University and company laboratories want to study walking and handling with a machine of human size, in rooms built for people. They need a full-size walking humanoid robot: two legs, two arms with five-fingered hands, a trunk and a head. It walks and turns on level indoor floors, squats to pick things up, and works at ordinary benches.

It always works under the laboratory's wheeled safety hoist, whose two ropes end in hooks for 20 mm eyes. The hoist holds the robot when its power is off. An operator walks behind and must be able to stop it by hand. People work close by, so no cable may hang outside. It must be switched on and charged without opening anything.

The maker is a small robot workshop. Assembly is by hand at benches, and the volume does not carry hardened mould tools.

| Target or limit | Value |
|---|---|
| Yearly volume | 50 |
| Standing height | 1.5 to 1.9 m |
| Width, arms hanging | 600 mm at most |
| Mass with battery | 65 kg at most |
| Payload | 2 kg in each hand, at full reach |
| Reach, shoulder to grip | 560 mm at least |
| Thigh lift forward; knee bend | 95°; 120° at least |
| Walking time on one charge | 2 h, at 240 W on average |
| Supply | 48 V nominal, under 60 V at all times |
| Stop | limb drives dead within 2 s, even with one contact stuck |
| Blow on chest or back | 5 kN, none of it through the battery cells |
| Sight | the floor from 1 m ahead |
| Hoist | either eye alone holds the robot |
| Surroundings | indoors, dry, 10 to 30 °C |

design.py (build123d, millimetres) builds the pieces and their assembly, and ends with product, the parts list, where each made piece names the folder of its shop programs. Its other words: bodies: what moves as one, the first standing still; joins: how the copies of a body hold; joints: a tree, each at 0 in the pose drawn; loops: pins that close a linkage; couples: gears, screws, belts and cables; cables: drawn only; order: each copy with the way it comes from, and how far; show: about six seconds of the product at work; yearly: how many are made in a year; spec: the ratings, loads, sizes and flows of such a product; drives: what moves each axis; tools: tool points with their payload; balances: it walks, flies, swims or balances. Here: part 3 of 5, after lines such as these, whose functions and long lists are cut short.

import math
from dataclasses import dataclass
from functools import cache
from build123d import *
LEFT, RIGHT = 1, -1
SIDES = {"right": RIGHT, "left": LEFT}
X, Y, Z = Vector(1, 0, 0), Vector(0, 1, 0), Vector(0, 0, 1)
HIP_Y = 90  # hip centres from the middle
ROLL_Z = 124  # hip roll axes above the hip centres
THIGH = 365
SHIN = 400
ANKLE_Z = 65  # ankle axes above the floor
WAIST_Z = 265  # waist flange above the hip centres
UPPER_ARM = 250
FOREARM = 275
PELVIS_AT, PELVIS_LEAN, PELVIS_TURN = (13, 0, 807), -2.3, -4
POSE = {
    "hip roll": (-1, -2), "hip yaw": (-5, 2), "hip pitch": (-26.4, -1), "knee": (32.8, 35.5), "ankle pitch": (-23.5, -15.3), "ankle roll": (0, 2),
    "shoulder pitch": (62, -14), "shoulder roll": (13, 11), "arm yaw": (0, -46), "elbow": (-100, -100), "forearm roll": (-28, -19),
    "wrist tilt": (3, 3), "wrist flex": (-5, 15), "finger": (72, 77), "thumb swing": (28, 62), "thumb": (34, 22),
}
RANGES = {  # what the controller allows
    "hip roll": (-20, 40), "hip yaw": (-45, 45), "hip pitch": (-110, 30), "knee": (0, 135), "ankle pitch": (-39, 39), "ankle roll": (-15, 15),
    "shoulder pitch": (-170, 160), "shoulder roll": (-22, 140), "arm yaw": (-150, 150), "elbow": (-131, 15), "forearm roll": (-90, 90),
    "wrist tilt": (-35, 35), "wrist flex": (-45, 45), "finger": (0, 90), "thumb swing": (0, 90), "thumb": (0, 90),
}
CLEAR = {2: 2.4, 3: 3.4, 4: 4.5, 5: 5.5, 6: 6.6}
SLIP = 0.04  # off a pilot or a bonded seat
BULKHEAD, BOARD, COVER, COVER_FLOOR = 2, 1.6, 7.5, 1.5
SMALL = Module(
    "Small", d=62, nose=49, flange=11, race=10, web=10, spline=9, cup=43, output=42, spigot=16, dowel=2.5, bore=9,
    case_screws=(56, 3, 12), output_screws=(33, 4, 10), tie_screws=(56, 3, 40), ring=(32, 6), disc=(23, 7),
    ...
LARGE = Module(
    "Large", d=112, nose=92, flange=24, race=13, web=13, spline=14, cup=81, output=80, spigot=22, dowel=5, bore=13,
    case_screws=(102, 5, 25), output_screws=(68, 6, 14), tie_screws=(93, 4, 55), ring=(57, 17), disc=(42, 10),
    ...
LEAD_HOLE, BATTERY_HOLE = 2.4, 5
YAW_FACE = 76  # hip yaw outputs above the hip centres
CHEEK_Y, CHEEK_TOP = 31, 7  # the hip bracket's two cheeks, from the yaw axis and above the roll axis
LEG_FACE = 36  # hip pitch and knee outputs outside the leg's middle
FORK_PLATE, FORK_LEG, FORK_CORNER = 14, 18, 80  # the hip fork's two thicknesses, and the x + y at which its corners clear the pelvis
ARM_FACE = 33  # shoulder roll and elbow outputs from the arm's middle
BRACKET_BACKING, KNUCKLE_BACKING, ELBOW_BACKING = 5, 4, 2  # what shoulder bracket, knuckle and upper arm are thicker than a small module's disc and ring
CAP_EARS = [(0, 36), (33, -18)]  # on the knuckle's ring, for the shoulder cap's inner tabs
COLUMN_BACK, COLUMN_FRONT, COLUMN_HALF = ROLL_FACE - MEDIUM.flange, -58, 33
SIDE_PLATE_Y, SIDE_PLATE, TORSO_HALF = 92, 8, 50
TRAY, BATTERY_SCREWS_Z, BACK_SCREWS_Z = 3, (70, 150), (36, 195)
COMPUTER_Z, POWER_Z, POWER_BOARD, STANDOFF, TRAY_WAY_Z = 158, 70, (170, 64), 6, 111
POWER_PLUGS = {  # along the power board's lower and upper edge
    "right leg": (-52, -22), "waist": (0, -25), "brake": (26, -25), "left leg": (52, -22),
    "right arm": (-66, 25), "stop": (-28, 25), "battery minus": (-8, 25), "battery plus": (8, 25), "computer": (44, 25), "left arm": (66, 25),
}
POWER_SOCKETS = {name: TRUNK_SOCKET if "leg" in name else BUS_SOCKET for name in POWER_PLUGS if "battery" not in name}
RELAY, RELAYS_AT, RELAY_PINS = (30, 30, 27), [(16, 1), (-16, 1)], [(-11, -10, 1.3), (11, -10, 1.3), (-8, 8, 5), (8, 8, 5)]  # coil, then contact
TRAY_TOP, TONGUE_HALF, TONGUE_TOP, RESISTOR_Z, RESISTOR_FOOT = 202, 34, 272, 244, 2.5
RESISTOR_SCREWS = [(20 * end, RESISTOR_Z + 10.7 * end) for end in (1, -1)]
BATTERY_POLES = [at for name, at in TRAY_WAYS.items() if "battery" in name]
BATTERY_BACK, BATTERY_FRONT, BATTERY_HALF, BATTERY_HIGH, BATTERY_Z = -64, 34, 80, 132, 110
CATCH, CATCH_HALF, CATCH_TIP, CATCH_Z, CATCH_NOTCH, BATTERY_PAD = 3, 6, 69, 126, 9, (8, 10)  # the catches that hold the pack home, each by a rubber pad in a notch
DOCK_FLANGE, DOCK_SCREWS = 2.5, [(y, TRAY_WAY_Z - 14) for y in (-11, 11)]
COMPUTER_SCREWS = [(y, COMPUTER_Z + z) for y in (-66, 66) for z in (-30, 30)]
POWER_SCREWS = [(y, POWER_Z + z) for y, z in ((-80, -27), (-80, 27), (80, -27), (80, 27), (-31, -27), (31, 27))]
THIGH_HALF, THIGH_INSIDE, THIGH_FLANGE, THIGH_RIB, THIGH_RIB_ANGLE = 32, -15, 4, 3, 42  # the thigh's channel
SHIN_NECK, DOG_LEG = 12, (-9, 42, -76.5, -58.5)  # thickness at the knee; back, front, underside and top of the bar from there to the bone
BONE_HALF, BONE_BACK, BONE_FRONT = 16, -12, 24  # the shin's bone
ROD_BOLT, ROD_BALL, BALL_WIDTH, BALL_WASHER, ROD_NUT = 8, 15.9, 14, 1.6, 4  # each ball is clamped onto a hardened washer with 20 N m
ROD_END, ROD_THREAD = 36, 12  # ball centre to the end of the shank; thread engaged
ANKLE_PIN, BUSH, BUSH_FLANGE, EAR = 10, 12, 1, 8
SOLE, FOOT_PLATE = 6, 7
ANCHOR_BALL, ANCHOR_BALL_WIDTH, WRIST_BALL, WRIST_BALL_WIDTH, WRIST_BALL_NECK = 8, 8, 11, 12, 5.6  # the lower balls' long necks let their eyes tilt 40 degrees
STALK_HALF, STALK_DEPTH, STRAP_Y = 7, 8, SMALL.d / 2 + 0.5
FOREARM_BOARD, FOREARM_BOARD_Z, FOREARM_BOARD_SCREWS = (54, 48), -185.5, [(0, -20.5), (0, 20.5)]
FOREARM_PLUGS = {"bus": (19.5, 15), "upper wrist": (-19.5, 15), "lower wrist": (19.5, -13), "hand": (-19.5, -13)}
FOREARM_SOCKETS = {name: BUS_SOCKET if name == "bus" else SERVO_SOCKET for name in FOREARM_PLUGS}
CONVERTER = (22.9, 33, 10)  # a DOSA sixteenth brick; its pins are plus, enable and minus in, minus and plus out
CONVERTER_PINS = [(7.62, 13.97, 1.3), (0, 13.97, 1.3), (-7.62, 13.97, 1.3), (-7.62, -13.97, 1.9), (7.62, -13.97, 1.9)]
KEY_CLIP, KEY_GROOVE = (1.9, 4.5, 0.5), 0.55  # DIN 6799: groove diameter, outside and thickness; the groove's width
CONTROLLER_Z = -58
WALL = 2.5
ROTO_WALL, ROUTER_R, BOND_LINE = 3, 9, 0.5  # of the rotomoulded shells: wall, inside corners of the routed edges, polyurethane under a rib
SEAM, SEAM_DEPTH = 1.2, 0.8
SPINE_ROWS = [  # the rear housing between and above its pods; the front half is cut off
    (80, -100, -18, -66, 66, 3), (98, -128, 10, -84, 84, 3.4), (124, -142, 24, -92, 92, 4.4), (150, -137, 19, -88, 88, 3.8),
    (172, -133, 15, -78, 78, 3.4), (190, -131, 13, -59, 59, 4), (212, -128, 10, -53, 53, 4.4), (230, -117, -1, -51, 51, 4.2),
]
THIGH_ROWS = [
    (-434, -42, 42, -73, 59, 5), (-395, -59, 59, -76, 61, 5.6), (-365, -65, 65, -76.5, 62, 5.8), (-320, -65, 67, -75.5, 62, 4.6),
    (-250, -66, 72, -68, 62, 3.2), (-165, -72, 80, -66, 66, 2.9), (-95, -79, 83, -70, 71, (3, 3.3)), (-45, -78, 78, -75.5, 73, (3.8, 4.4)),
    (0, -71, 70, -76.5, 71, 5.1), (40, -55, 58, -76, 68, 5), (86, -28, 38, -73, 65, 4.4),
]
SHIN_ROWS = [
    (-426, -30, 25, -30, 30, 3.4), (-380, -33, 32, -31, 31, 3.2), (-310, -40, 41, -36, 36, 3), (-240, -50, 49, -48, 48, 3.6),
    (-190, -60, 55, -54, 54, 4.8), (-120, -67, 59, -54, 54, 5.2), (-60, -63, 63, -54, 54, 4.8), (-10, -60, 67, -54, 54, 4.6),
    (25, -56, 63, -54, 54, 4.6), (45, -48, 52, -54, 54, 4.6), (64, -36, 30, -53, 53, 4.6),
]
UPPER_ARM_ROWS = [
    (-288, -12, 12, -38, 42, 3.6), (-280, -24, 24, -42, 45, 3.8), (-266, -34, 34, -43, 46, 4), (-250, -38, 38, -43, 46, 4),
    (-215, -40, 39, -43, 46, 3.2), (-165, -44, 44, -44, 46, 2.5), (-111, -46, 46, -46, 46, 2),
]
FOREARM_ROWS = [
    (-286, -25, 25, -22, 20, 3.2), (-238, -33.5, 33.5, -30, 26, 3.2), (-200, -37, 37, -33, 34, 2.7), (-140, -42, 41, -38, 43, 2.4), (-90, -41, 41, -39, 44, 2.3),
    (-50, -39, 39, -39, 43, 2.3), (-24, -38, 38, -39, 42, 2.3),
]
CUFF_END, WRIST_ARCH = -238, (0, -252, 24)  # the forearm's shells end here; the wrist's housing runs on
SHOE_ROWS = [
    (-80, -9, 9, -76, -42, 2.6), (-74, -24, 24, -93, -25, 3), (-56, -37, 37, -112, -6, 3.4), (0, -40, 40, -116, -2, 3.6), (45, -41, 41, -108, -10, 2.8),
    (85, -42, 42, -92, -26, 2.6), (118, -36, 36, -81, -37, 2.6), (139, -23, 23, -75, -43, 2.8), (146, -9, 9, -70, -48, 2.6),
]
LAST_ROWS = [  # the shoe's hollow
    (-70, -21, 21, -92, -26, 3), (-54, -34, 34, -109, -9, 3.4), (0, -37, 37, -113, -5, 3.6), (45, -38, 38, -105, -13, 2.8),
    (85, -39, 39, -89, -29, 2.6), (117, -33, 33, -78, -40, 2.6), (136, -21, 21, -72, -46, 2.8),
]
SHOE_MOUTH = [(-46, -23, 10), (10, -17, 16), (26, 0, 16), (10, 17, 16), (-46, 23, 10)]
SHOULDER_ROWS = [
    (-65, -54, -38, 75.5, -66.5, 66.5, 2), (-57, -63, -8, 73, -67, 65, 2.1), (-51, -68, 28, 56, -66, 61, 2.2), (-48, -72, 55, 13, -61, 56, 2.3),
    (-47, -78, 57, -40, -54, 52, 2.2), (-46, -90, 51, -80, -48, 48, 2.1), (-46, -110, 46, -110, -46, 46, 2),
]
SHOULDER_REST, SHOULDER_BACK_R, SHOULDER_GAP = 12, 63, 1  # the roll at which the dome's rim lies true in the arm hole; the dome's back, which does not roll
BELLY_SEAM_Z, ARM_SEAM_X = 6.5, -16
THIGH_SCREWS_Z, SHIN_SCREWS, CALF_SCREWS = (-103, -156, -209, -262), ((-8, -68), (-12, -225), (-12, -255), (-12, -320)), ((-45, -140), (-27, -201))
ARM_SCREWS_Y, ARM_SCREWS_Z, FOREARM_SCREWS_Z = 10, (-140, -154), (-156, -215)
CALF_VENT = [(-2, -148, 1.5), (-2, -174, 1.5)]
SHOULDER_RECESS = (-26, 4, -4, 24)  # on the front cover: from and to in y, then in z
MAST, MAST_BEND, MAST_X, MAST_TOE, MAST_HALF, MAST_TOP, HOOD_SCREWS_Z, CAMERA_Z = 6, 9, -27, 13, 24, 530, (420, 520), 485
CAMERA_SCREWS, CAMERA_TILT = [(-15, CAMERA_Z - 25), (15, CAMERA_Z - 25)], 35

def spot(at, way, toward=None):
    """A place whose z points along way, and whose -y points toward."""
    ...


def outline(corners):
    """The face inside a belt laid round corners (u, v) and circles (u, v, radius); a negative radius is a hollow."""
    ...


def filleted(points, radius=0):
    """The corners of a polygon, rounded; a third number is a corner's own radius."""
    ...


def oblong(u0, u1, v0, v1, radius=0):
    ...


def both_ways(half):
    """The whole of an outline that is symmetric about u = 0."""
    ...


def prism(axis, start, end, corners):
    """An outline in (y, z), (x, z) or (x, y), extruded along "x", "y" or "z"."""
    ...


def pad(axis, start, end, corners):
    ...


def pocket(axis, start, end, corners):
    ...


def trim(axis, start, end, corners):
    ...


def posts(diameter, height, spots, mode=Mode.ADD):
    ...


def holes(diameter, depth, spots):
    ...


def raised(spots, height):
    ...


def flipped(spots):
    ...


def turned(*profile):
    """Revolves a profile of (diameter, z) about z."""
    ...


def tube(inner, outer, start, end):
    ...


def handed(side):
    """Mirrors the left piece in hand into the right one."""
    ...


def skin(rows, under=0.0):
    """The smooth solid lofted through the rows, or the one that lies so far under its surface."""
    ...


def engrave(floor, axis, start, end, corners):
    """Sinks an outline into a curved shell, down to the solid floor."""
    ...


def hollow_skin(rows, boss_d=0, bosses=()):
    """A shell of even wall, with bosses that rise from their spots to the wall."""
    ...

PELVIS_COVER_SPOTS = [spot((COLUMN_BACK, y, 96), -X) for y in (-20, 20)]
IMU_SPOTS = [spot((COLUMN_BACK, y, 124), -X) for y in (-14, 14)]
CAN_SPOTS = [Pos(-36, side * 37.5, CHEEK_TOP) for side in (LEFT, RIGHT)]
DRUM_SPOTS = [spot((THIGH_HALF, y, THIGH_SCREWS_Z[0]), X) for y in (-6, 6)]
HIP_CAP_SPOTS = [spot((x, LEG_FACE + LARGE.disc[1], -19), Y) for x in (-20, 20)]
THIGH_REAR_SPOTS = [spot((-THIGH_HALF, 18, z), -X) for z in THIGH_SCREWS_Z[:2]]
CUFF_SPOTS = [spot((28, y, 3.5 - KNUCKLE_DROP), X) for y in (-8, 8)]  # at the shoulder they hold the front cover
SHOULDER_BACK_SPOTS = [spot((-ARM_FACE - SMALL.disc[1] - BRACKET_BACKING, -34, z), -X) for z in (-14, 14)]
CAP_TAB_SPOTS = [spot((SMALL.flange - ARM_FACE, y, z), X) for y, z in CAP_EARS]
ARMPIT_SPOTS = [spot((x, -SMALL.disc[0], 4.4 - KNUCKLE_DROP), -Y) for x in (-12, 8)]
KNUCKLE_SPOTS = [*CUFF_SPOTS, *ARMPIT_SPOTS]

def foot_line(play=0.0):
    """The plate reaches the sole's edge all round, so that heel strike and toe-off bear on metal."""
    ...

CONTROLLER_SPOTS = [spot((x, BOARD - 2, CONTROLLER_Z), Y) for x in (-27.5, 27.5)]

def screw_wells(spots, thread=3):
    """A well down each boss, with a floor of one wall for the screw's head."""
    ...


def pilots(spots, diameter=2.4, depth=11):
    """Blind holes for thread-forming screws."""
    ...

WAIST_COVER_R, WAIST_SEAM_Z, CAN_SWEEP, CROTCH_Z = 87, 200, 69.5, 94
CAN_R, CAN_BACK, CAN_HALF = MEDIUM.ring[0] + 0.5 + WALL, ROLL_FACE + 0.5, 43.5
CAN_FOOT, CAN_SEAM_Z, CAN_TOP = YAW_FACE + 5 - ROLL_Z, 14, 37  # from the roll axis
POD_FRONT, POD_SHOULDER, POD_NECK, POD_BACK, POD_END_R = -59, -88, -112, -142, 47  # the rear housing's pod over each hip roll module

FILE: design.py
def make_pelvis_cover():
    """A tapered pod behind each hip, and between them a hollow-sided spine that rises to the torso's hem."""
    with BuildPart() as cover:
        for under, mode in ((0, Mode.ADD), (WALL, Mode.SUBTRACT)):
            profile = [(POD_FRONT, 0), (POD_FRONT, CAN_R - under), (POD_SHOULDER, CAN_R - under, 20 - under), (POD_NECK, POD_END_R - under, 60 + under),
                       (POD_BACK + under, POD_END_R - under, 6 - under), (POD_BACK + under, 0)]
            with BuildPart(mode=mode):
                add(skin(SPINE_ROWS, under))
                trim("y", -150, 150, oblong(-200, POD_FRONT, SPINE_ROWS[0][0] + 1 + under, SPINE_ROWS[-1][0] - 1 - under))
                pad("y", -HIP_Y, HIP_Y, filleted([(x, ROLL_Z + r, *rest) for x, r, *rest in (*profile[:3], profile[3][:2], (POD_NECK, 0))]))
                pod = revolve(outline(filleted(profile)), Axis.X, mode=Mode.PRIVATE)
                for side in (LEFT, RIGHT):
                    add(Pos(0, side * HIP_Y, ROLL_Z) * Rot(90, 0, 0) * pod)
                pad("x", COLUMN_BACK - WALL - 0.5 + under, POD_FRONT, both_ways([(COLUMN_HALF, 62, -19 - under), (HIP_Y, ROLL_Z, CAN_R - 0.3 - under)]))
                if under:
                    posts(11, 100, PELVIS_COVER_SPOTS, Mode.SUBTRACT)
        screw_wells(PELVIS_COVER_SPOTS)
        pocket("z", WAIST_SEAM_Z - 0.5, WAIST_Z, [(0, 0, WAIST_COVER_R + 0.5)])
    return cover.part


def can_line(under=0.0):
    return [(0, 0, CAN_R - under), (CAN_BACK, CAN_HALF - under), (CAN_BACK, under - CAN_HALF)]


def make_hip_can():
    """The black can over a hip yaw module. The disc at its back closes the mouth of the rear housing's pod."""
    with BuildPart() as can:
        pad("z", CAN_FOOT, CAN_TOP, can_line())
        fillet([e for e in can.faces().sort_by(Axis.Z)[-1].edges() if e.center().X > CAN_BACK + 1], 3)
        with BuildPart(mode=Mode.SUBTRACT):  # the seam round its side
            pad("z", CAN_SEAM_Z, CAN_SEAM_Z + SEAM, oblong(CAN_BACK, 60, -60, 60))
            pocket("z", CAN_SEAM_Z, CAN_SEAM_Z + SEAM, can_line(SEAM_DEPTH))
        pad("x", CAN_BACK, CAN_BACK + WALL, [(0, 0, CAN_R)])
        pocket("z", -CAN_R, CAN_FOOT, oblong(-60, 60, -60, 60))
        pocket("z", CAN_FOOT, CAN_TOP - WALL, can_line(WALL))
        posts(10, CAN_TOP - WALL - CHEEK_TOP, CAN_SPOTS)
        screw_wells(CAN_SPOTS)
    return can.part


DRUM_R, DRUM_EDGE, NOTCH_INNER, NOTCH_OUTER = LARGE.ring[0] + 1 + WALL, LEG_FACE - 3.5, -56, 58
SCOOP_R, SCOOP_DROP = 25, 36
DRAWN_UP = Rot(0, -RANGES["hip pitch"][0] - 90, 0)  # with the knee drawn up, the hip's can lies along this x


def make_hip_drum(side):
    """The dark drum over the hip pitch module. It runs out into a walled scoop that fills the thigh's notch, and takes the can when the knee is drawn up."""
    inner, outer, lip, fork = NOTCH_INNER + 1, NOTCH_OUTER - 0.5, -SCOOP_DROP - SCOOP_R, -LARGE.disc[0] - 1

    def profile(under):
        return [(0, 0, DRUM_R - under), (under - DRUM_R, -90), (130, -90), (130, lip - under), (DRUM_R + SCOOP_R, -SCOOP_DROP, -SCOOP_R - under)]

    with BuildPart() as band:
        pad("y", inner, outer, profile(0))
        for y in (inner, outer - WALL):
            pad("y", y, y + WALL, [(0, 0), (0, lip - 1), (YAW_FACE - 1, lip - 1), (YAW_FACE - 1, 0)])
        pocket("y", inner, outer, profile(WALL))
        pocket("y", inner, outer, oblong(-90, 0, -90, 0))
        pad("y", DRUM_EDGE - WALL, outer, oblong(30, DRUM_R - 1, fork - WALL, 0))  # a closed recess for the fork's leg
        pocket("y", DRUM_EDGE, outer - WALL, oblong(0, 90, fork, 0))
        pocket("y", inner, DRUM_EDGE, [(0, 0, DRUM_R - WALL)])
        pocket("y", DRUM_EDGE, outer, [(0, 0, DRUM_R + 1)])
    with BuildPart() as drum:
        add(DRAWN_UP * band.part)
        engrave(skin(THIGH_ROWS, ROTO_WALL + 1), "y", -70, 70, oblong(30, 150, -130, -16))
        pad("y", -12, 12, [(THIGH_HALF, -109), (THIGH_HALF + WALL, -109), (THIGH_HALF + WALL, -96), (49, -84), (41, -62), (THIGH_HALF, -62)])  # its foot
        posts(CLEAR[3], WALL, DRUM_SPOTS, Mode.SUBTRACT)
        handed(side)
    return drum.part


def make_hip_cap():
    """The drum's outer end. It stays with the fork, whose leg comes down through its rim."""
    face = LEG_FACE + FORK_LEG
    with BuildPart() as cap:
        pad("y", DRUM_EDGE + 0.8, face + WALL, [(0, 0, DRUM_R)])
        fillet(cap.faces().sort_by(Axis.Y)[-1].edges(), 2)
        pocket("y", DRUM_EDGE, face, [(0, 0, DRUM_R - WALL)])
        pocket("y", DRUM_EDGE, face, oblong(-LARGE.disc[0] - 0.5, LARGE.disc[0] + 0.5, 0, 90))
        posts(9, FORK_LEG - LARGE.disc[1], HIP_CAP_SPOTS)
        screw_wells(HIP_CAP_SPOTS)
    return cap.part


def thigh_doorway(gap=0.0):
    """The opening down the back of the thigh. The shell passes over the finished leg by it, and the calf enters its lower part."""
    inner = [(-70, 110), (-70, -55, 30), (-44, -150, 60), (-44, -205, 60), (-57, -255, 60), (-70, 55 - THIGH, 30), (-70, -100 - THIGH)]
    outer = [(59, 110), (59, -95, 30), (44, -160, 60), (44, -205, 60), (55.5, -250, 60), (55.5, -100 - THIGH)]
    return filleted([(y - math.copysign(gap, y), *rest) for y, *rest in (*inner, *outer[::-1])])


KNEE_EDGE = 36 - THIGH
# What the router cuts from a moulding: axis, floor, outside and outline.
BLUNT_CUTS = [  # they take the knife edge off the doorway, where it grazes the cheeks
    ("y", -58, -100, filleted([(-110, 110), (-19, 110), (-58, -8, 60), (-47.5, -58, 30), (-54, -90, 30), (-110, -180)])),
    ("y", -60, -100, filleted([(-110, -170), (-47.5, -278, 30), (-44.5, -308, 30), (-55, -THIGH, 60), (-25, -460), (-110, -460)])),
    ("y", 50, 100, filleted([(-110, -130), (-40.5, -253, 30), (-53, -345, 60), (-53, -460), (-110, -460)])),
]
THIGH_CUTS = [
    ("y", 0, 100, [(-110, -30), (6, 22, -54), (110, -38), (110, 110), (-110, 110)]),  # the cheeks beside hip and knee
    ("y", 0, -100, [(-110, -20), (0, 3, -58), (110, -40), (110, 110), (-110, 110)]),
    ("y", 0, 100, filleted([(110, KNEE_EDGE), (53.5, KNEE_EDGE, ROUTER_R), (12, -39 - THIGH, 12), (-110, 13 - THIGH), (-110, -100 - THIGH), (110, -100 - THIGH)])),
    ("y", 0, -100, [(-110, 70 - THIGH), (0, -THIGH, -57), (110, 70 - THIGH), (110, -100 - THIGH), (-110, -100 - THIGH)]),
    ("x", 10, 120, filleted([(NOTCH_INNER, 110), (NOTCH_INNER, -56, 50), (-36, -93, 30), (40, -93, 30), (NOTCH_OUTER, -52, 60), (NOTCH_OUTER, 110)])),
    ("x", 10, 120, filleted([(40, KNEE_EDGE), (40, -100 - THIGH), (-65, -100 - THIGH), (-65, -10 - THIGH, 30), (-55.5, 20 - THIGH, 30), (-55.5, KNEE_EDGE)], ROUTER_R)),  # for the knee cap
    ("x", -15, -120, thigh_doorway()),
    *BLUNT_CUTS,
]
SIGHT_HOLE, KNEE_HOLE = 12, spot((0, -77, -THIGH - 10), -Y)


@cache
def thigh_skin():
    with BuildPart() as shell:
        add(skin(THIGH_ROWS))
        add(skin(THIGH_ROWS, ROTO_WALL), mode=Mode.SUBTRACT)
        for cut in THIGH_CUTS:
            pocket(*cut)
        holes(SIGHT_HOLE, 2 * ROTO_WALL, [KNEE_HOLE])
    return shell.part


def make_thigh_shell(side):
    """One seamless sleeve from hip to knee."""
    with BuildPart() as shell:
        add(thigh_skin())
        handed(side)
    return shell.part


def make_shell_rib(rows, spots, side=LEFT):
    """Bonded inside the front of a moulded shell. Its posts stand on the frame and take the screws from behind."""
    heights, half = [s.position.Z for s in spots], 12
    with BuildPart() as rib:
        pad("x", 0, 100, oblong(-half, half, min(heights) - 10, max(heights) + 10, 4))
        add(skin(rows, ROTO_WALL + BOND_LINE + 2), mode=Mode.SUBTRACT)
        posts(10, 70, spots)
        for s in spots:
            pad("x", s.position.X, 100, oblong(1 - half, half - 1, s.position.Z - 1.5, s.position.Z + 1.5))
        add(skin(rows, ROTO_WALL + BOND_LINE), mode=Mode.INTERSECT)
        pilots(spots, 3.4, 11.5)
        handed(side)
    return rib.part


def make_thigh_back(side):
    """Closes the doorway above the calf's reach."""
    with BuildPart() as back:
        add(hollow_skin(THIGH_ROWS, 13, THIGH_REAR_SPOTS))
        trim("x", -120, -THIGH_HALF, thigh_doorway(1))
        trim("y", -100, 100, oblong(-120, 0, -185, 14))
        pocket("y", -47, -100, [(0, 20), (-52, 20), (-59, -12), (-50.5, -62), (-61, -118), (-62, -135), (0, -135)])  # both edges are blunted
        pocket("y", 49, 100, [(0, 20), (-56, 20), (-67.5, -28), (-58.5, -90), (-62.5, -135), (0, -135)])
        screw_wells(THIGH_REAR_SPOTS, 4)
        handed(side)
    return back.part


CALF_LINE = filleted([(-100, -47), (-46, -55), (13, -88, 15), (11, -222, 8), (-100, -212)])
SHIN_SPOTS = [spot((BONE_FRONT if k else DOG_LEG[1], 0, z), X) for k, (_, z) in enumerate(SHIN_SCREWS)]
CALF_SPOTS = [spot((x, 0, z), -X) for x, z in CALF_SCREWS]
SHIN_EDGE = [(100, 57), (16, 57, 20), (-38, 22, 20), (-38, -58.5, 3), (14, -88, 16), (12, -223, ROUTER_R), (-10, -222, 5), (-13, -414, 12), (11, -414, 12), (26, -380, 10), (100, -370)]
SHIN_CUTS = [("y", 0, side * 100, filleted([*SHIN_EDGE, (100, -460), (-110, -460), (-110, 100), (100, 100)])) for side in (LEFT, RIGHT)]
ANKLE_HOLES = [spot((0, side * 31, -SHIN), side * Y) for side in (LEFT, RIGHT)]  # the ankle's pin is pressed in through them
KNEE_CUT = ("y", -20, -100, [(x, 0, LARGE.ring[0] + 1.5) for x in (0, -100)])  # the knee's module stands out to the inside


def make_shin_shell(side):
    """Knee cap and shin guard in one, open at the back where the rods run."""
    with BuildPart() as shell:
        add(skin(SHIN_ROWS))
        add(skin(SHIN_ROWS, ROTO_WALL), mode=Mode.SUBTRACT)
        for cut in (*SHIN_CUTS, KNEE_CUT):
            pocket(*cut)
        holes(SIGHT_HOLE, 2 * ROTO_WALL, ANKLE_HOLES)
        handed(side)
    return shell.part


def make_calf_cover(side):
    with BuildPart() as calf:
        add(hollow_skin(SHIN_ROWS, 11, CALF_SPOTS))
        trim("y", -100, 100, CALF_LINE)
        pocket("x", -100, 0, oblong(THIGH_INSIDE - 3, 32, -122, 0, 3))  # the thigh frame enters here in a deep squat
        pocket("y", -100, 100, CALF_VENT)
        screw_wells(CALF_SPOTS)
        handed(side)
    return calf.part


def shoe_last():
    """The room inside the shoe: its hollow, the seat of the foot's plate and the mouth round the ankle."""
    floor = SOLE - ANKLE_Z
    with BuildPart() as last:
        add(Plane.YZ * skin(LAST_ROWS))
        trim("z", floor, 20, oblong(-100, 200, -80, 80))
        pad("z", floor, floor + FOOT_PLATE, foot_line())
        pad("z", floor, 10, SHOE_MOUTH)
    return last.part


def make_shoe():
    """A rubber upper, cemented round the foot's plate and onto the sole."""
    with BuildPart() as shoe:
        add(Plane.YZ * skin(SHOE_ROWS))
        trim("z", SOLE - ANKLE_Z, 20, oblong(-100, 200, -80, 80))
        add(shoe_last(), mode=Mode.SUBTRACT)
    return shoe.part


def make_sole():
    with BuildPart() as sole:
        tread = section(Plane.YZ * skin(SHOE_ROWS), Plane.XY.offset(SOLE - ANKLE_Z), mode=Mode.PRIVATE)
        extrude(tread.face(), amount=SOLE, dir=-Z)
    return sole.part


CAP_LINE = filleted([(-90, 90), (90, 90), (90, 25), (37, -39, 18), (14, -48, 40), (-23, -48, 12), (-23, -130), (-90, -130)])  # the cap's edge from the side, and from the front
CAP_BROW_X, CAP_BROW = 42, filleted([(-80, 68), (-3, 61, 45), (29, 22, 60), (51, -110), (-80, -110)])


def shoulder_back_line(gap=0.0):
    return [(-90, 0), (-SHOULDER_BACK_R - 5, -12, gap - 5), (0, 0, SHOULDER_BACK_R + gap), (-90, 90)]

@cache
def shoulder_skin():
    """All of the dome that rolls with the arm."""
    face, seam = SMALL.flange - ARM_FACE, SHOULDER_GAP / 2 - ARM_FACE
    (crown_y, crown_z), (side_y, side_z) = CAP_EARS
    with BuildPart() as shell:
        add(skin(SHOULDER_ROWS))
        with BuildPart(mode=Mode.SUBTRACT):
            add(skin(SHOULDER_ROWS, WALL))
            posts(11, 150, CUFF_SPOTS, Mode.SUBTRACT)
            posts(9.5, 33, ARMPIT_SPOTS, Mode.SUBTRACT)
            for s in ARMPIT_SPOTS:  # a web carries each boss in the armpit
                pocket("y", -55, -45, [(s.position.X, z, 4) for z in (s.position.Z, -75)])
            for tab in ([(crown_y, crown_z, 4.5), (60, crown_z - 4.5), (-15, 90)], [(side_y, side_z, 4.5), (90, side_z - 25), (90, side_z + 50)]):
                pocket("x", face, face + WALL, tab)  # the cap's tabs, screwed on from the front before that is closed
        pocket("x", -90, seam, shoulder_back_line(SHOULDER_GAP))
        pocket("x", -90, seam, [(-80, -59), (-40, -43), (-40, 0), (-80, 0)])  # the bracket swings here
        screw_wells(KNUCKLE_SPOTS)
        posts(CLEAR[3], WALL, CAP_TAB_SPOTS, Mode.SUBTRACT)
    return shell.part


def make_shoulder_back(side):
    """The back of the dome. It is screwed to the bracket and hides it; the rest of the dome turns past it on a fine seam."""
    rest = Rot(SHOULDER_REST, 0, 0)
    with BuildPart() as back:
        add(rest * hollow_skin(SHOULDER_ROWS, 11, [rest.inverse() * s for s in SHOULDER_BACK_SPOTS]))
        add(rest * prism("x", -90, -SHOULDER_GAP / 2 - ARM_FACE, shoulder_back_line()), mode=Mode.INTERSECT)
        screw_wells(SHOULDER_BACK_SPOTS)
        handed(side)
    return back.part


def cap_room():
    """What the cap takes of the dome. Its seam with the front cover is cut toward the dome's centre, square to the wall."""
    rims = [Plane.YZ.offset(CAP_BROW_X * k) * outline([[v * k for v in corner] for corner in CAP_BROW]).outer_wire() for k in (0.5, 2)]
    return prism("y", -100, 100, CAP_LINE).cut(Solid.make_loft(rims))


def armpit():
    return prism("z", -130, -26, [(-90, 0), (4, 0), (45, -80), (-90, -80)])


def make_shoulder_cap(side):
    with BuildPart() as cap:
        add(shoulder_skin())
        add(cap_room(), mode=Mode.INTERSECT)
        add(armpit(), mode=Mode.SUBTRACT)
        handed(side)
    return cap.part


def make_shoulder_front(side):
    with BuildPart() as front:
        add(shoulder_skin())
        add(cap_room(), mode=Mode.SUBTRACT)
        engrave(skin(SHOULDER_ROWS, SEAM_DEPTH), "x", 30, 80, oblong(*SHOULDER_RECESS, 6))
        add(armpit(), mode=Mode.SUBTRACT)
        handed(side)
    return front.part


def make_armpit_cover(side):
    with BuildPart() as cover:
        add(shoulder_skin())
        add(armpit(), mode=Mode.INTERSECT)
        handed(side)
    return cover.part


ARM_REAR_SPOTS = [spot((-3, ARM_SCREWS_Y, z), -X) for z in ARM_SCREWS_Z]
FOREARM_INNER_SPOTS = [spot((0, -STALK_DEPTH, z), -Y) for z in FOREARM_SCREWS_Z]


def make_upper_arm_cover(side, front):
    bosses = flipped(raised(ARM_REAR_SPOTS, -6)) if front else ARM_REAR_SPOTS
    elbow = Pos(0, 0, -UPPER_ARM)
    seam = [(ARM_SEAM_X, -60), (ARM_SEAM_X, -20), (0, -10), (0, 20), (ARM_SEAM_X, 25), (ARM_SEAM_X, 60), (-60, 60), (-60, -60)]
    with BuildPart() as cover:
        add(hollow_skin(UPPER_ARM_ROWS, 10, bosses))
        (pocket if front else trim)("z", -300, -100, seam)
        trim("y", -60, 60, [(-60, -100), (-60, 10 - UPPER_ARM), (0, -UPPER_ARM, 36), (60, 10 - UPPER_ARM), (60, -100)])
        add(elbow * prism("y", -35.5, ARM_FACE + 1.5, [(-60, -6), (0, 0, 34), (60, 40), (60, -60), (-60, -60)]), mode=Mode.SUBTRACT)
        add(elbow * prism("y", ARM_FACE, ARM_FACE + SMALL.disc[1] + ELBOW_BACKING + 0.3, oblong(-23.5, 23.5, -60, 16)), mode=Mode.SUBTRACT)  # slides over the frame's disc
        add(elbow * prism("y", ARM_FACE, 60, [(-42, 16), (0, -10, -23.5), (42, 16), (42, -60), (-42, -60)]), mode=Mode.SUBTRACT)  # the outer cheek ends before it thins
        add(elbow * prism("y", -60, 60, oblong(33, 60, -60, 20)), mode=Mode.SUBTRACT)
        holes(94, 150, [elbow * Rot(0, RANGES["elbow"][0], 0) * Pos(0, 0.5, -36)])  # the bent forearm lies here
        pilots(bosses, depth=12.5) if front else screw_wells(bosses)
        handed(side)
    return cover.part


def make_elbow_cuff():
    """The dark ring above the forearm shell, in the knuckle's frame."""
    with BuildPart() as cuff:
        pad("z", -49.2, -38.5, [(-2, 0, 40)])
        fillet(cuff.faces().sort_by(Axis.Z)[-1].edges(), 3)
        pocket("z", -50, -30, [(-29, -24), (12, -24), (28, -14), (28, 14), (12, 24), (-29, 24)])
        pocket("z", -43, -30, oblong(20, 31, -3, 3))  # way for the cable
        screw_wells(CUFF_SPOTS)
    return cuff.part


def make_forearm_cover(side, outer):
    bosses = flipped(raised(FOREARM_INNER_SPOTS, -2 * STALK_DEPTH)) if outer else FOREARM_INNER_SPOTS
    with BuildPart() as cover:
        add(hollow_skin(FOREARM_ROWS, 10, bosses))
        trim("x", -60, 60, oblong(-2, 60 if outer else -60, CUFF_END, -50))
        pocket("y", 0, 60, [WRIST_ARCH])
        pilots(bosses) if outer else screw_wells(bosses)
        handed(side)
    return cover.part


def make_wrist_housing(side):
    """The dark block under the forearm shell's arch. It is bonded into that shell, and covers the fork and the hand's lead."""
    with BuildPart() as housing:
        add(skin(FOREARM_ROWS, WALL))
        add(skin(FOREARM_ROWS, 2 * WALL), mode=Mode.SUBTRACT)
        trim("x", -60, 60, filleted([(-2, -222), (-2, -255, 10), (9, -FOREARM - 7, 5), (60, -FOREARM - 7), (60, -222)]))
        for x in (-9, 9):
            engrave(skin(FOREARM_ROWS, WALL + SEAM), "y", 8, 60, [(x, z, 2) for z in (-238, -266)])
        handed(side)
    return housing.part


# ================================================================ standard parts and bought units
HEADS = {  # diameter, height, key
    "ISO4762": {2: (3.8, 2, 1.5), 3: (5.5, 3, 2.5), 4: (7, 4, 3), 5: (8.5, 5, 4), 6: (10, 6, 5)},
    "ISO7380": {3: (5.7, 1.65, 2), 4: (7.6, 2.2, 2.5), 8: (14, 4.4, 5)},
    "TAPPING": {2.2: (4.2, 1.8, 1.5), 2.9: (5.5, 2.4, 2), 4.2: (8, 3.5, 3)},
}


def make_screw(standard, thread, length):
    head, height, key = HEADS[standard][thread]
    crown = [(head, height)] if standard == "ISO4762" else [(head, height * 0.3), (head * 0.6, height)]
    with BuildPart() as screw:
        turned((0, -length), (thread, -length), (thread, 0), (head, 0), *crown, (0, height))
        with BuildSketch(Plane.XY.offset(height)):
            RegularPolygon(key / 2, 6, major_radius=False)
        extrude(amount=-height * 0.55, mode=Mode.SUBTRACT)
    return screw.part


def make_nut(across, thread, height, collar=0.0):
    with BuildPart() as nut:
        with BuildSketch():
            RegularPolygon(across / 2, 6, major_radius=False)
            Circle(thread / 2, mode=Mode.SUBTRACT)
        extrude(amount=height)
        if collar:
            tube(thread, across - 0.5, height, height + collar)
    return nut.part


def make_sleeve(bore, diameter, length):
    with BuildPart() as sleeve:
        tube(bore, diameter, 0, length)
    return sleeve.part


def make_dowel(diameter, length):
    # The pins that sit in nylon have one knurled end, which is drawn plain
    with BuildPart() as dowel:
        posts(diameter, length, [Pos()])
        chamfer(dowel.edges().filter_by(GeomType.CIRCLE), diameter / 10)
    return dowel.part


def make_key_clip():
    groove, outside, thick = KEY_CLIP
    with BuildPart() as clip:
        tube(groove, outside, 0, thick)
        pocket("z", 0, thick, both_ways([(0.4 * groove, 0), (0.6 * groove, outside)]))
    return clip.part


def make_ankle_bush():
    with BuildPart() as bush:
        turned((ANKLE_PIN + SLIP, -EAR), (BUSH, -EAR), (BUSH, 0), (18, 0), (18, BUSH_FLANGE - 0.05), (ANKLE_PIN + SLIP, BUSH_FLANGE - 0.05))
    return bush.part


def ball_eye(head, width, ball):
    """The eye of a rod end: its bore runs along y."""
    pad("y", -width / 2, width / 2, [(0, 0, head / 2)])
    Sphere(ball / 2 + 0.05, rotation=(90, 0, 0), mode=Mode.SUBTRACT)


def make_rod_end():
    with BuildPart() as end:
        turned((0, -9), (7.5, -9), (12.5, -18), (12.5, 5 - ROD_END), (14, 5 - ROD_END), (14, -ROD_END), (ROD_BOLT, -ROD_END), (ROD_BOLT, 16 - ROD_END), (0, 16 - ROD_END))
        ball_eye(22, 8, ROD_BALL)
    return end.part


def make_ball(ball, bore, neck, width):
    """A rod end's ball, with necks that let the eye tilt further."""
    with BuildPart() as inner:
        Sphere(ball / 2)
        Cylinder(neck / 2, width)
        Cylinder(bore / 2, 2 * ball, mode=Mode.SUBTRACT)
    return inner.part


def make_wrist_servo():
    with BuildPart() as servo:
        turned((0, -4.5), (4, -4.5), (5, -12), (15, -16), (15, -66), (10, -76), (10, -108), (6.1, -108), (6.1, -42), (0, -42))
        ball_eye(12, 3.4, ANCHOR_BALL)
    return servo.part


def make_wrist_servo_rod():
    with BuildPart() as rod:
        turned((0, 6), (3.2, 6), (3.2, 11), (6, 16), (6, 80), (0, 80))
        ball_eye(15, 3.4, WRIST_BALL)
    return rod.part


def make_lifting_eye():
    """DIN 580 M8."""
    with BuildPart() as eye:
        turned((0, -13), (8, -13), (8, 0), (20, 0), (20, 2.7), (4.5, 6), (0, 6))
        with Locations(Location((0, 0, 18), (90, 0, 0))):
            Torus(14, 4)
    return eye.part


DOCK_KEY = spot((BATTERY_FRONT + 0.5, 0, TRAY_WAY_Z + 4), -X)


def make_battery():
    """Slides in through the back's door, along its two rails and onto its dock."""
    bottom, top = BATTERY_Z - BATTERY_HIGH / 2, BATTERY_Z + BATTERY_HIGH / 2
    with BuildPart() as pack:
        pad("x", BATTERY_BACK, BATTERY_FRONT, oblong(-BATTERY_HALF, BATTERY_HALF, bottom, top, 8))
        pocket("x", BATTERY_BACK, BATTERY_BACK + 14, oblong(-45, 45, 135, 160, 8))  # grip
        holes(6, 11, [spot((BATTERY_FRONT, y, z), X) for y, z in BATTERY_POLES])
        posts(4.6, 13, [DOCK_KEY], Mode.SUBTRACT)
        for side in (LEFT, RIGHT):  # notches for the catches
            pocket("x", BATTERY_BACK, BATTERY_BACK + CATCH_NOTCH, oblong(side * (CATCH_TIP - 1), side * (BATTERY_HALF + 1), CATCH_Z - CATCH_HALF - 2, CATCH_Z + CATCH_HALF + 2))
        holes(16, 1, [spot((BATTERY_BACK, -14, BATTERY_Z), -X)])  # on/off key
        pocket("x", BATTERY_BACK, BATTERY_BACK + 8, [(y, BATTERY_Z, 4) for y in (9, 17)])  # charging socket
    return pack.part


def make_battery_dock():
    """Two floating pins on an insulating body. A longer peg off the middle leads the pack on, and lets it go home one way only."""
    with BuildPart() as dock:
        pad("x", BATTERY_FRONT + 0.5, TORSO_HALF, [(y, z, 7) for y, z in BATTERY_POLES])
        pad("x", TORSO_HALF - DOCK_FLANGE, TORSO_HALF, oblong(-16, 16, TRAY_WAY_Z - 19, TRAY_WAY_Z + 8, 3))
        pad("x", TORSO_HALF, TORSO_HALF + TRAY, [(y, z, 5.7) for y, z in BATTERY_POLES])
        holes(8, TRAY, [spot((TORSO_HALF + TRAY, y, z), X) for y, z in BATTERY_POLES])
        posts(6, 10, [spot((BATTERY_FRONT + 0.5, y, z), -X) for y, z in BATTERY_POLES])
        holes(CLEAR[3], DOCK_FLANGE, [spot((TORSO_HALF, y, z), X) for y, z in DOCK_SCREWS])
        posts(4, 12, [DOCK_KEY])
    return dock.part


def make_computer():
    with BuildPart() as computer:
        pad("z", 0, 2, oblong(-72, 72, COMPUTER_Z - 38, COMPUTER_Z + 38, 4))
        pad("z", 2, 40, oblong(-58, 58, COMPUTER_Z - 38, COMPUTER_Z + 38, 4))
        with Locations((0, COMPUTER_Z, 40)):
            with GridLocations(8, 0, 13, 1):
                Box(4, 76, 20, mode=Mode.SUBTRACT)
        holes(CLEAR[3], 2, [Pos(y, z, 2) for y, z in COMPUTER_SCREWS])
    return computer.part


def make_power_board():
    with BuildPart() as board:
        Box(*POWER_BOARD, BOARD, align=(Align.CENTER, Align.CENTER, Align.MIN))
        holes(3.2, BOARD, [Pos(y, z - POWER_Z, BOARD) for y, z in POWER_SCREWS])
        for name, (x, y) in POWER_PLUGS.items():
            for u, v, hole in POWER_SOCKETS[name].pins if name in POWER_SOCKETS else [(0, 0, BATTERY_HOLE)]:
                holes(hole, BOARD, [Pos(x + u, y + v, BOARD)])
        for u, v, hole in RELAY_PINS:
            holes(hole, BOARD, [Pos(x + u, y + v, BOARD) for x, y in RELAYS_AT])
    return board.part


def make_relay():
    with BuildPart() as relay:
        Box(*RELAY, align=(Align.CENTER, Align.CENTER, Align.MIN))
        fillet(relay.edges().filter_by(Axis.Z), 1.5)
    return relay.part


def make_brake_resistor():
    """Wire-wound, in a ribbed aluminium case; the tray is its heat sink, and stands between it and the battery."""
    with BuildPart() as resistor:
        pad("z", 0, RESISTOR_FOOT, oblong(-25, 25, RESISTOR_Z - 14.5, RESISTOR_Z + 14.5))
        pad("x", -25, 25, oblong(RESISTOR_Z - 7.5, RESISTOR_Z + 7.5, 0, 15, 2))
        for z in (-4, 0, 4):
            pocket("x", -25, 25, oblong(RESISTOR_Z + z - 1, RESISTOR_Z + z + 1, 13.5, 15))
        pad("x", -35, 35, [(RESISTOR_Z, 8, 1.5)])
        holes(CLEAR[3], RESISTOR_FOOT, [Pos(y, z, RESISTOR_FOOT) for y, z in RESISTOR_SCREWS])
    return resistor.part


def make_camera():
    """Looks down, so that it sees the floor from 0.8 m ahead."""
    face, bar = MAST_X + MAST, Pos(52, 0, CAMERA_Z) * Rot(0, CAMERA_TILT, 0)
    with BuildPart() as camera:
        pad("x", face, face + 2, oblong(-22, 22, CAMERA_Z - 30, CAMERA_Z + 10, 3))
        pad("x", face, 50, oblong(-10, 10, CAMERA_Z - 8, CAMERA_Z + 8, 3))
        add(bar * prism("x", -12.5, 12.5, [(-32.5, 0, 12.5), (32.5, 0, 12.5)]))
        holes(10, 1, [bar * spot((12.5, y, 0), X) for y in (-25, 0, 25)])
        holes(CLEAR[3], 2, [spot((face + 2, y, z), X) for y, z in CAMERA_SCREWS])
    return camera.part


def make_inertial_unit():
    face, z = COLUMN_BACK, IMU_SPOTS[0].position.Z
    with BuildPart() as unit:
        pad("x", face - 2, face, oblong(-18, 18, z - 11, z + 11, 2))
        pad("x", face - 12, face, oblong(-10, 10, z - 11, z + 11))
        posts(CLEAR[3], 2, IMU_SPOTS, Mode.SUBTRACT)
    return unit.part


def make_forearm_board():
    """Takes the arm's 48 V and CAN, carries the converter, and hands 12 V and CAN on to both wrist servos and the hand."""
    with BuildPart() as board:
        Box(*FOREARM_BOARD, BOARD, align=(Align.CENTER, Align.CENTER, Align.MIN))
        holes(3.2, BOARD, [Pos(x, y, BOARD) for x, y in FOREARM_BOARD_SCREWS])
        for name, (x, y) in FOREARM_PLUGS.items():
            for u, v, hole in FOREARM_SOCKETS[name].pins:
                holes(hole, BOARD, [Pos(x + u, y + v, BOARD)])
        for x, y, hole in CONVERTER_PINS:
            holes(hole, BOARD, [Pos(x, y, BOARD)])
    return board.part


def make_hand_converter():
    with BuildPart() as converter:
        Box(*CONVERTER, align=(Align.CENTER, Align.CENTER, Align.MIN))
        fillet(converter.edges().filter_by(Axis.Z), 1)
    return converter.part


def make_hand_controller():
    """A strip with a keyed socket for each servo's lead and one for the supply."""
    with BuildPart() as controller:
        pad("y", -2, BOARD - 2, oblong(-31, 31, CONTROLLER_Z - 4.5, CONTROLLER_Z + 4.5))
        with Locations((0, 0.5, CONTROLLER_Z)):
            with GridLocations(7, 0, 7, 1):
                Box(6.4, 5, 6)
        holes(CLEAR[2], BOARD, CONTROLLER_SPOTS)
    return controller.part


# ================================================================ catalogue units
EMERGENCY_STOP_D = 16  # threaded body in the hole
EMERGENCY_STOP_COLLAR = 20  # collar diameter
EMERGENCY_STOP_COLLAR_H = 5  # collar height
EMERGENCY_STOP_HEAD = 30  # mushroom head diameter
EMERGENCY_STOP_HEAD_H = 14  # head height
EMERGENCY_STOP_RISE = 27  # head's top above the panel, without a key
EMERGENCY_STOP_TRAVEL = 4  # travel to the latch
EMERGENCY_STOP_KEY_D = 0  # lock barrel in the head, 0 for twist release
EMERGENCY_STOP_PANEL = 2  # panel thickness that it is drawn for
EMERGENCY_STOP_MAX_PANEL = 3.5  # thickest panel
EMERGENCY_STOP_NUT = 20  # fixing ring diameter
EMERGENCY_STOP_NUT_H = 4  # fixing ring height
EMERGENCY_STOP_DEEP = 28  # depth behind the panel's front, without solder tabs
EMERGENCY_STOP_BLOCK_W = 8.8  # width of one contact block
EMERGENCY_STOP_BLOCK_L = 17.8  # length of the contact blocks
EMERGENCY_STOP_BLOCKS = 2  # contact blocks side by side
EMERGENCY_STOP_SCREW = 0  # head of a terminal screw, turned from behind (0: solder tabs)
EMERGENCY_STOP_TERM_W = 2.8  # solder tab's width (0: screw terminals)
EMERGENCY_STOP_TERM_T = 0.5  # solder tab's thickness
EMERGENCY_STOP_TERM_L = 6  # solder tab's length


def make_emergency_stop_body():
    with BuildPart() as body:
        Cylinder(EMERGENCY_STOP_COLLAR / 2, EMERGENCY_STOP_COLLAR_H, align=(Align.CENTER, Align.CENTER, Align.MIN))
        fillet(body.edges().group_by(Axis.Z)[-1], 1.2)
        Cylinder(EMERGENCY_STOP_D / 2, EMERGENCY_STOP_MAX_PANEL + EMERGENCY_STOP_NUT_H + 2, rotation=(180, 0, 0), align=(Align.CENTER, Align.CENTER, Align.MIN))
        with Locations((0, 0, EMERGENCY_STOP_COLLAR_H)):
            Cylinder(0.41 * EMERGENCY_STOP_D + 0.15, 2 * EMERGENCY_STOP_TRAVEL + 2, mode=Mode.SUBTRACT)  # the head's stem slides here
    return body.part


def make_emergency_stop_head():
    with BuildPart() as head:
        with Locations((0, 0, EMERGENCY_STOP_RISE - EMERGENCY_STOP_HEAD_H / 2)):
            Cylinder(EMERGENCY_STOP_HEAD / 2, EMERGENCY_STOP_HEAD_H)
        fillet(head.edges().group_by(Axis.Z)[-1], 0.5 * EMERGENCY_STOP_HEAD_H)
        fillet(head.edges().group_by(Axis.Z)[0], 1.5)
        with Locations((0, 0, EMERGENCY_STOP_COLLAR_H - 0.8)):
            Cylinder(0.41 * EMERGENCY_STOP_D, EMERGENCY_STOP_RISE - EMERGENCY_STOP_COLLAR_H - 2, align=(Align.CENTER, Align.CENTER, Align.MIN))
        if EMERGENCY_STOP_KEY_D:
            with Locations((0, 0, EMERGENCY_STOP_RISE - 1)):
                Cylinder(EMERGENCY_STOP_KEY_D / 2, 5, align=(Align.CENTER, Align.CENTER, Align.MIN))
            with Locations((0, 0, EMERGENCY_STOP_RISE + 4)):
                Box(2, 0.55 * EMERGENCY_STOP_KEY_D, 6, mode=Mode.SUBTRACT)  # keyway
        else:
            with BuildSketch(Plane.XY.offset(EMERGENCY_STOP_RISE)):  # arrows that show the way to turn
                for a in (0, 120, 240):
                    SlotArc(CenterArc((0, 0), 0.19 * EMERGENCY_STOP_HEAD, a, 60), 0.035 * EMERGENCY_STOP_HEAD)
                    with Locations(Location((0.19 * EMERGENCY_STOP_HEAD * math.cos(math.radians(a)), 0.19 * EMERGENCY_STOP_HEAD * math.sin(math.radians(a)), 0), (0, 0, a + 30))):
                        RegularPolygon(0.07 * EMERGENCY_STOP_HEAD, 3)
            extrude(amount=-0.7, mode=Mode.SUBTRACT)
    return head.part


def make_emergency_stop_nut():
    with BuildPart() as nut:
        with Locations((0, 0, -EMERGENCY_STOP_PANEL - EMERGENCY_STOP_NUT_H / 2)):
            Cylinder(EMERGENCY_STOP_NUT / 2, EMERGENCY_STOP_NUT_H)
            with PolarLocations(EMERGENCY_STOP_NUT / 2, 12):
                Cylinder(0.05 * EMERGENCY_STOP_NUT, EMERGENCY_STOP_NUT_H, mode=Mode.SUBTRACT)
            Cylinder(EMERGENCY_STOP_D / 2, EMERGENCY_STOP_NUT_H, mode=Mode.SUBTRACT)
    return nut.part


def make_emergency_stop_contacts():
    top = -EMERGENCY_STOP_MAX_PANEL - EMERGENCY_STOP_NUT_H - 2
    with BuildPart() as contacts:
        with Locations((0, 0, top - 3)):
            Box(EMERGENCY_STOP_COLLAR, EMERGENCY_STOP_COLLAR, 6)  # coupling on the body's end
        fillet(contacts.edges().filter_by(Axis.Z), 2)
        with Locations((0, 0, (top - 6 - EMERGENCY_STOP_DEEP) / 2)):
            with GridLocations(EMERGENCY_STOP_BLOCK_W, 0, EMERGENCY_STOP_BLOCKS, 1):
                Box(EMERGENCY_STOP_BLOCK_W - 0.3, EMERGENCY_STOP_BLOCK_L, EMERGENCY_STOP_DEEP + top - 6)
        if EMERGENCY_STOP_SCREW:
            with GridLocations(EMERGENCY_STOP_BLOCK_W, EMERGENCY_STOP_BLOCK_L, EMERGENCY_STOP_BLOCKS, 2):
                with Locations((0, 0, 8 - EMERGENCY_STOP_DEEP)):
                    Box(4.5, 12, 4.5, mode=Mode.SUBTRACT)  # the wire goes in at the block's end
            with GridLocations(EMERGENCY_STOP_BLOCK_W, EMERGENCY_STOP_BLOCK_L - 10, EMERGENCY_STOP_BLOCKS, 2):
                with Locations((0, 0, -EMERGENCY_STOP_DEEP)):
                    Cylinder(EMERGENCY_STOP_SCREW / 2 + 0.5, 6, mode=Mode.SUBTRACT)
                with Locations((0, 0, 2.2 - EMERGENCY_STOP_DEEP)):
                    Cylinder(EMERGENCY_STOP_SCREW / 2, 2.4)  # terminal screw, sunk
                with Locations((0, 0, 1 - EMERGENCY_STOP_DEEP)):
                    Box(EMERGENCY_STOP_SCREW, 1, 1.6, mode=Mode.SUBTRACT)
        else:
            with Locations((0, 0, -EMERGENCY_STOP_DEEP - EMERGENCY_STOP_TERM_L / 2)):
                with GridLocations(EMERGENCY_STOP_BLOCK_W, EMERGENCY_STOP_BLOCK_L - 1.6 * EMERGENCY_STOP_TERM_W, EMERGENCY_STOP_BLOCKS, 2):
                    Box(EMERGENCY_STOP_TERM_W, EMERGENCY_STOP_TERM_T, EMERGENCY_STOP_TERM_L)
    return contacts.part


HEXAGON_STANDOFF_MALE_M = 3  # both threads, major diameter
HEXAGON_STANDOFF_MALE_PITCH = 0.5  # thread pitch
HEXAGON_STANDOFF_MALE_L = 6  # length of the hexagon, the height that it gives
HEXAGON_STANDOFF_MALE_STUD = 6  # stud length
HEXAGON_STANDOFF_MALE_AF = 5.5  # width across flats
HEXAGON_STANDOFF_MALE_DEPTH = 4.5  # female thread depth


def make_hexagon_standoff_male_standoff():
    up, down = (Align.CENTER, Align.CENTER, Align.MIN), (Align.CENTER, Align.CENTER, Align.MAX)
    with BuildPart() as standoff:
        Cylinder(0.59 * HEXAGON_STANDOFF_MALE_AF, HEXAGON_STANDOFF_MALE_L, align=up)
        chamfer(standoff.edges().filter_by(GeomType.CIRCLE), 0.08 * HEXAGON_STANDOFF_MALE_AF)  # turned ends, which cut the hexagon's corners
        with BuildSketch():
            RegularPolygon(HEXAGON_STANDOFF_MALE_AF / 2, 6, major_radius=False, rotation=30)
        extrude(amount=HEXAGON_STANDOFF_MALE_L, mode=Mode.INTERSECT)
        with Locations((0, 0, HEXAGON_STANDOFF_MALE_L)):
            Cylinder(HEXAGON_STANDOFF_MALE_M / 2, HEXAGON_STANDOFF_MALE_DEPTH, align=down, mode=Mode.SUBTRACT)  # female thread, at its major diameter
        Cylinder(HEXAGON_STANDOFF_MALE_M / 2 - 0.65 * HEXAGON_STANDOFF_MALE_PITCH, 1.5 * HEXAGON_STANDOFF_MALE_PITCH, align=down)  # undercut
        with Locations((0, 0, -1.5 * HEXAGON_STANDOFF_MALE_PITCH)):
            Cylinder(HEXAGON_STANDOFF_MALE_M / 2, HEXAGON_STANDOFF_MALE_STUD - 1.5 * HEXAGON_STANDOFF_MALE_PITCH, align=down)  # stud
        chamfer(standoff.edges().group_by(Axis.Z)[0], 0.6 * HEXAGON_STANDOFF_MALE_PITCH)
    return standoff.part


RUBBER_GROMMET_HOLE = 12  # hole in the panel
RUBBER_GROMMET_T = 3  # panel thickness
RUBBER_GROMMET_BORE = 8  # bore, for the cable
RUBBER_GROMMET_OD = 16  # flange diameter
RUBBER_GROMMET_F = 2  # thickness of flange and bead
RUBBER_GROMMET_BEAD = 12.8  # over the tapered bead that snaps in behind the panel


def make_rubber_grommet_grommet():
    """It is pushed in from one side."""
    bore, hole, panel, lip = RUBBER_GROMMET_BORE, RUBBER_GROMMET_HOLE, -RUBBER_GROMMET_T, RUBBER_GROMMET_F
    with BuildPart() as grommet:
        turned((bore, lip), (RUBBER_GROMMET_OD, lip), (RUBBER_GROMMET_OD, 0), (hole, 0), (hole, panel), (RUBBER_GROMMET_BEAD, panel), (hole - 1, panel - lip), (bore, panel - lip))
        fillet(grommet.edges().group_by(Axis.Z)[-1], 0.4 * lip)
    return grommet.part


BIMETAL_THERMOSTAT_CAP = 17  # cap's brim
BIMETAL_THERMOSTAT_CAP_H = 4.5  # top of the cap's collar
BIMETAL_THERMOSTAT_BODY = 15  # body diameter
BIMETAL_THERMOSTAT_BODY_H = 11  # top of the body
BIMETAL_THERMOSTAT_TOP = 20  # top of the tabs
BIMETAL_THERMOSTAT_TAB = 6.3  # tab width
BIMETAL_THERMOSTAT_TAB_T = 0.8  # tab thickness
BIMETAL_THERMOSTAT_PITCH = 24  # between the screws
BIMETAL_THERMOSTAT_HOLE = 3.4  # screw hole
BIMETAL_THERMOSTAT_LONG = 32  # length over the bracket


def make_bimetal_thermostat_body():
    with BuildPart() as body:
        with Locations((0, 0, 0.6)):
            Cylinder(BIMETAL_THERMOSTAT_BODY / 2 - 0.5, BIMETAL_THERMOSTAT_BODY_H - 0.6, align=(Align.CENTER, Align.CENTER, Align.MIN))
        with Locations((0, 0, BIMETAL_THERMOSTAT_CAP_H)):
            Cylinder(BIMETAL_THERMOSTAT_BODY / 2, BIMETAL_THERMOSTAT_BODY_H - BIMETAL_THERMOSTAT_CAP_H, align=(Align.CENTER, Align.CENTER, Align.MIN))
        fillet(body.edges().group_by(Axis.Z)[-1], 0.4)
        with Locations((0, 0, BIMETAL_THERMOSTAT_BODY_H)):
            Box(1.6, BIMETAL_THERMOSTAT_BODY - 2, 3, align=(Align.CENTER, Align.CENTER, Align.CENTER))  # the rib between the tabs
    return body.part


def make_bimetal_thermostat_cap():
    with BuildPart() as cap:
        Cylinder(BIMETAL_THERMOSTAT_CAP / 2, 1.5, align=(Align.CENTER, Align.CENTER, Align.MIN))
        fillet(cap.edges().group_by(Axis.Z)[0], 0.5)
        Cylinder(BIMETAL_THERMOSTAT_BODY / 2 - 0.1, BIMETAL_THERMOSTAT_CAP_H, align=(Align.CENTER, Align.CENTER, Align.MIN))  # the collar, crimped on the body
        with Locations((0, 0, 0.6)):
            Cylinder(BIMETAL_THERMOSTAT_BODY / 2 - 0.5, BIMETAL_THERMOSTAT_CAP_H, align=(Align.CENTER, Align.CENTER, Align.MIN), mode=Mode.SUBTRACT)
    return cap.part


def make_bimetal_thermostat_bracket():
    a, b, c = BIMETAL_THERMOSTAT_CAP / 2 + 0.1, BIMETAL_THERMOSTAT_CAP / 2 + 0.3, BIMETAL_THERMOSTAT_LONG / 2
    with BuildPart() as bracket:
        with BuildSketch(Plane.XZ):  # seen from the side: the ring lies on the brim, the ears step down to the surface
            with BuildLine():
                Polyline((-c, 0.1), (-b, 0.1), (-a, 1.5), (a, 1.5), (b, 0.1), (c, 0.1), (c, 0.7), (b + 0.45, 0.7), (a + 0.45, 2.1), (-a - 0.45, 2.1), (-b - 0.45, 0.7), (-c, 0.7), close=True)
            make_face()
        extrude(amount=15, both=True)
        with BuildSketch():
            with BuildSketch(mode=Mode.PRIVATE) as rounds:
                Circle(BIMETAL_THERMOSTAT_CAP / 2 + 1.6)
                with Locations((-BIMETAL_THERMOSTAT_PITCH / 2, 0), (BIMETAL_THERMOSTAT_PITCH / 2, 0)):
                    Circle((BIMETAL_THERMOSTAT_LONG - BIMETAL_THERMOSTAT_PITCH) / 2)
            make_hull(rounds.sketch.edges())
            Circle(BIMETAL_THERMOSTAT_BODY / 2 + 0.1, mode=Mode.SUBTRACT)
            with Locations((-BIMETAL_THERMOSTAT_PITCH / 2, 0), (BIMETAL_THERMOSTAT_PITCH / 2, 0)):
                Circle(BIMETAL_THERMOSTAT_HOLE / 2, mode=Mode.SUBTRACT)
        extrude(amount=5, mode=Mode.INTERSECT)
    return bracket.part


def make_bimetal_thermostat_tab():
    foot, thick, standing = BIMETAL_THERMOSTAT_BODY_H, BIMETAL_THERMOSTAT_TAB_T, (Align.CENTER, Align.CENTER, Align.MIN)
    with BuildPart() as tab:
        with Locations((3.9, 0, foot)):
            Box(5, BIMETAL_THERMOSTAT_TAB, thick, align=standing)
        posts(3, 1.5, [Pos(3.4, 0, foot)])  # rivet
        with Locations((6, 0, foot)):
            Box(thick, BIMETAL_THERMOSTAT_TAB, BIMETAL_THERMOSTAT_TOP - foot, align=standing)
        chamfer(tab.edges().group_by(Axis.Z)[-1].filter_by(Axis.X), 1)
        holes(1.8, 2, [spot((7, 0, BIMETAL_THERMOSTAT_TOP - 4), X)])  # the receptacle snaps into it
    return tab.part


# ================================================================ joints, places and order of assembly
FRAME = {"pelvis": Pos(PELVIS_AT) * Rot(0, 0, PELVIS_TURN) * Rot(0, PELVIS_LEAN, 0)}
PLACES, BODIES, JOINTS, MOUNTS = {}, {"pelvis": []}, {}, {}
JOINS, LOOPS, COUPLES, DRIVES, TOOLS = [], [], [], [], []
CASE_RIDES = ("hip pitch", "shoulder roll", "arm yaw", "elbow", "forearm roll")  # these modules' cases move with the outer link


def point(body, at=(0, 0, 0)):
    return (FRAME[body] * (at if isinstance(at, Location) else Pos(at))).position


def heading(body, way):
    return point(body, way) - point(body)


def solve(error, low, high):
    """The angle between low and high that closes a linkage."""
    for _ in range(40):
        middle = (low + high) / 2
        low, high = (middle, high) if error(middle) * error(low) > 0 else (low, middle)
    return low


def joint(name, kind, on, moves, frame, axis, **more):
    FRAME[moves] = frame
    JOINTS[name] = {"name": name, "type": kind, "on": on, "moves": moves, "at": point(moves), "axis": heading(moves, axis), **more}


def hinge(name, on, moves, at, axis, angle=0, limits=None):
    more = {"range": [limit - angle for limit in limits]} if limits else {}
    joint(name, "hinge", on, moves, FRAME[on] * at * Location((0, 0, 0), axis, angle), axis, **more)


def limb_hinge(limb, name, on, moves, at, axis):
    side = SIDES[limb]
    hinge(f"{limb} {name}", on, moves, Pos(at), axis if axis == Y else axis * side, POSE[name][side == LEFT], RANGES[name])


def place(piece, body, at=Pos()):
    PLACES.setdefault(piece, []).append(FRAME[body] * at)
    BODIES.setdefault(body, []).append(copy := f"{piece}-{len(PLACES[piece])}")
    return copy


def put(copies, body=None, *moves):
    """One step; the moves lead from the place outward, in the body's frame."""
    step = {"put": [copies] if isinstance(copies, str) else copies}
    if len(moves) == 1:
        return {**step, "from": heading(body, moves[0]).normalized(), "travel": moves[0].length}
    return {**step, "path": [heading(body, move) for move in moves]} if moves else step


def fit(piece, body, *moves, at=Pos()):
    return put(place(piece, body, at), body, *moves)


def group(name, steps, body, *moves):
    return [{"group": name, "steps": steps}, put(f"@{name}", body, *moves)]


def screws(piece, body, spots, *aside):
    """A step for each direction in which these screws are driven; aside leads on from there, out from under what overhangs them."""
    sets, length = {}, float(piece.rpartition("x")[2])
    for s in spots:
        sets.setdefault(tuple(round(v, 6) for v in s.z_axis.direction), []).append(place(piece, body, s))
    return [put(copies, body, Vector(way) * (length + 2), *aside) for way, copies in sets.items()]


def sunk(spots):
    return raised(spots, WALL)


def with_inserts(piece, spots, move):
    """A shell of the trunk, into which its brass threads are bonded on the bench."""
    shell, inserts = place(piece, "torso"), [place("Thread insert", "torso", s) for s in flipped(spots)]
    JOINS.extend([insert, shell, "glue"] for insert in inserts)
    return group(piece.lower(), [put(shell), put(inserts, "torso", spots[0].z_axis.direction * -10)], "torso", move)


def with_rib(piece, rib, body, move):
    """A moulded shell, into which its rib is bonded on the bench."""
    shell, rib = place(piece, body), place(rib, body)
    JOINS.append([rib, shell, "glue"])
    return group(piece.lower(), [put(shell), put(rib, body, -move)], body, move)
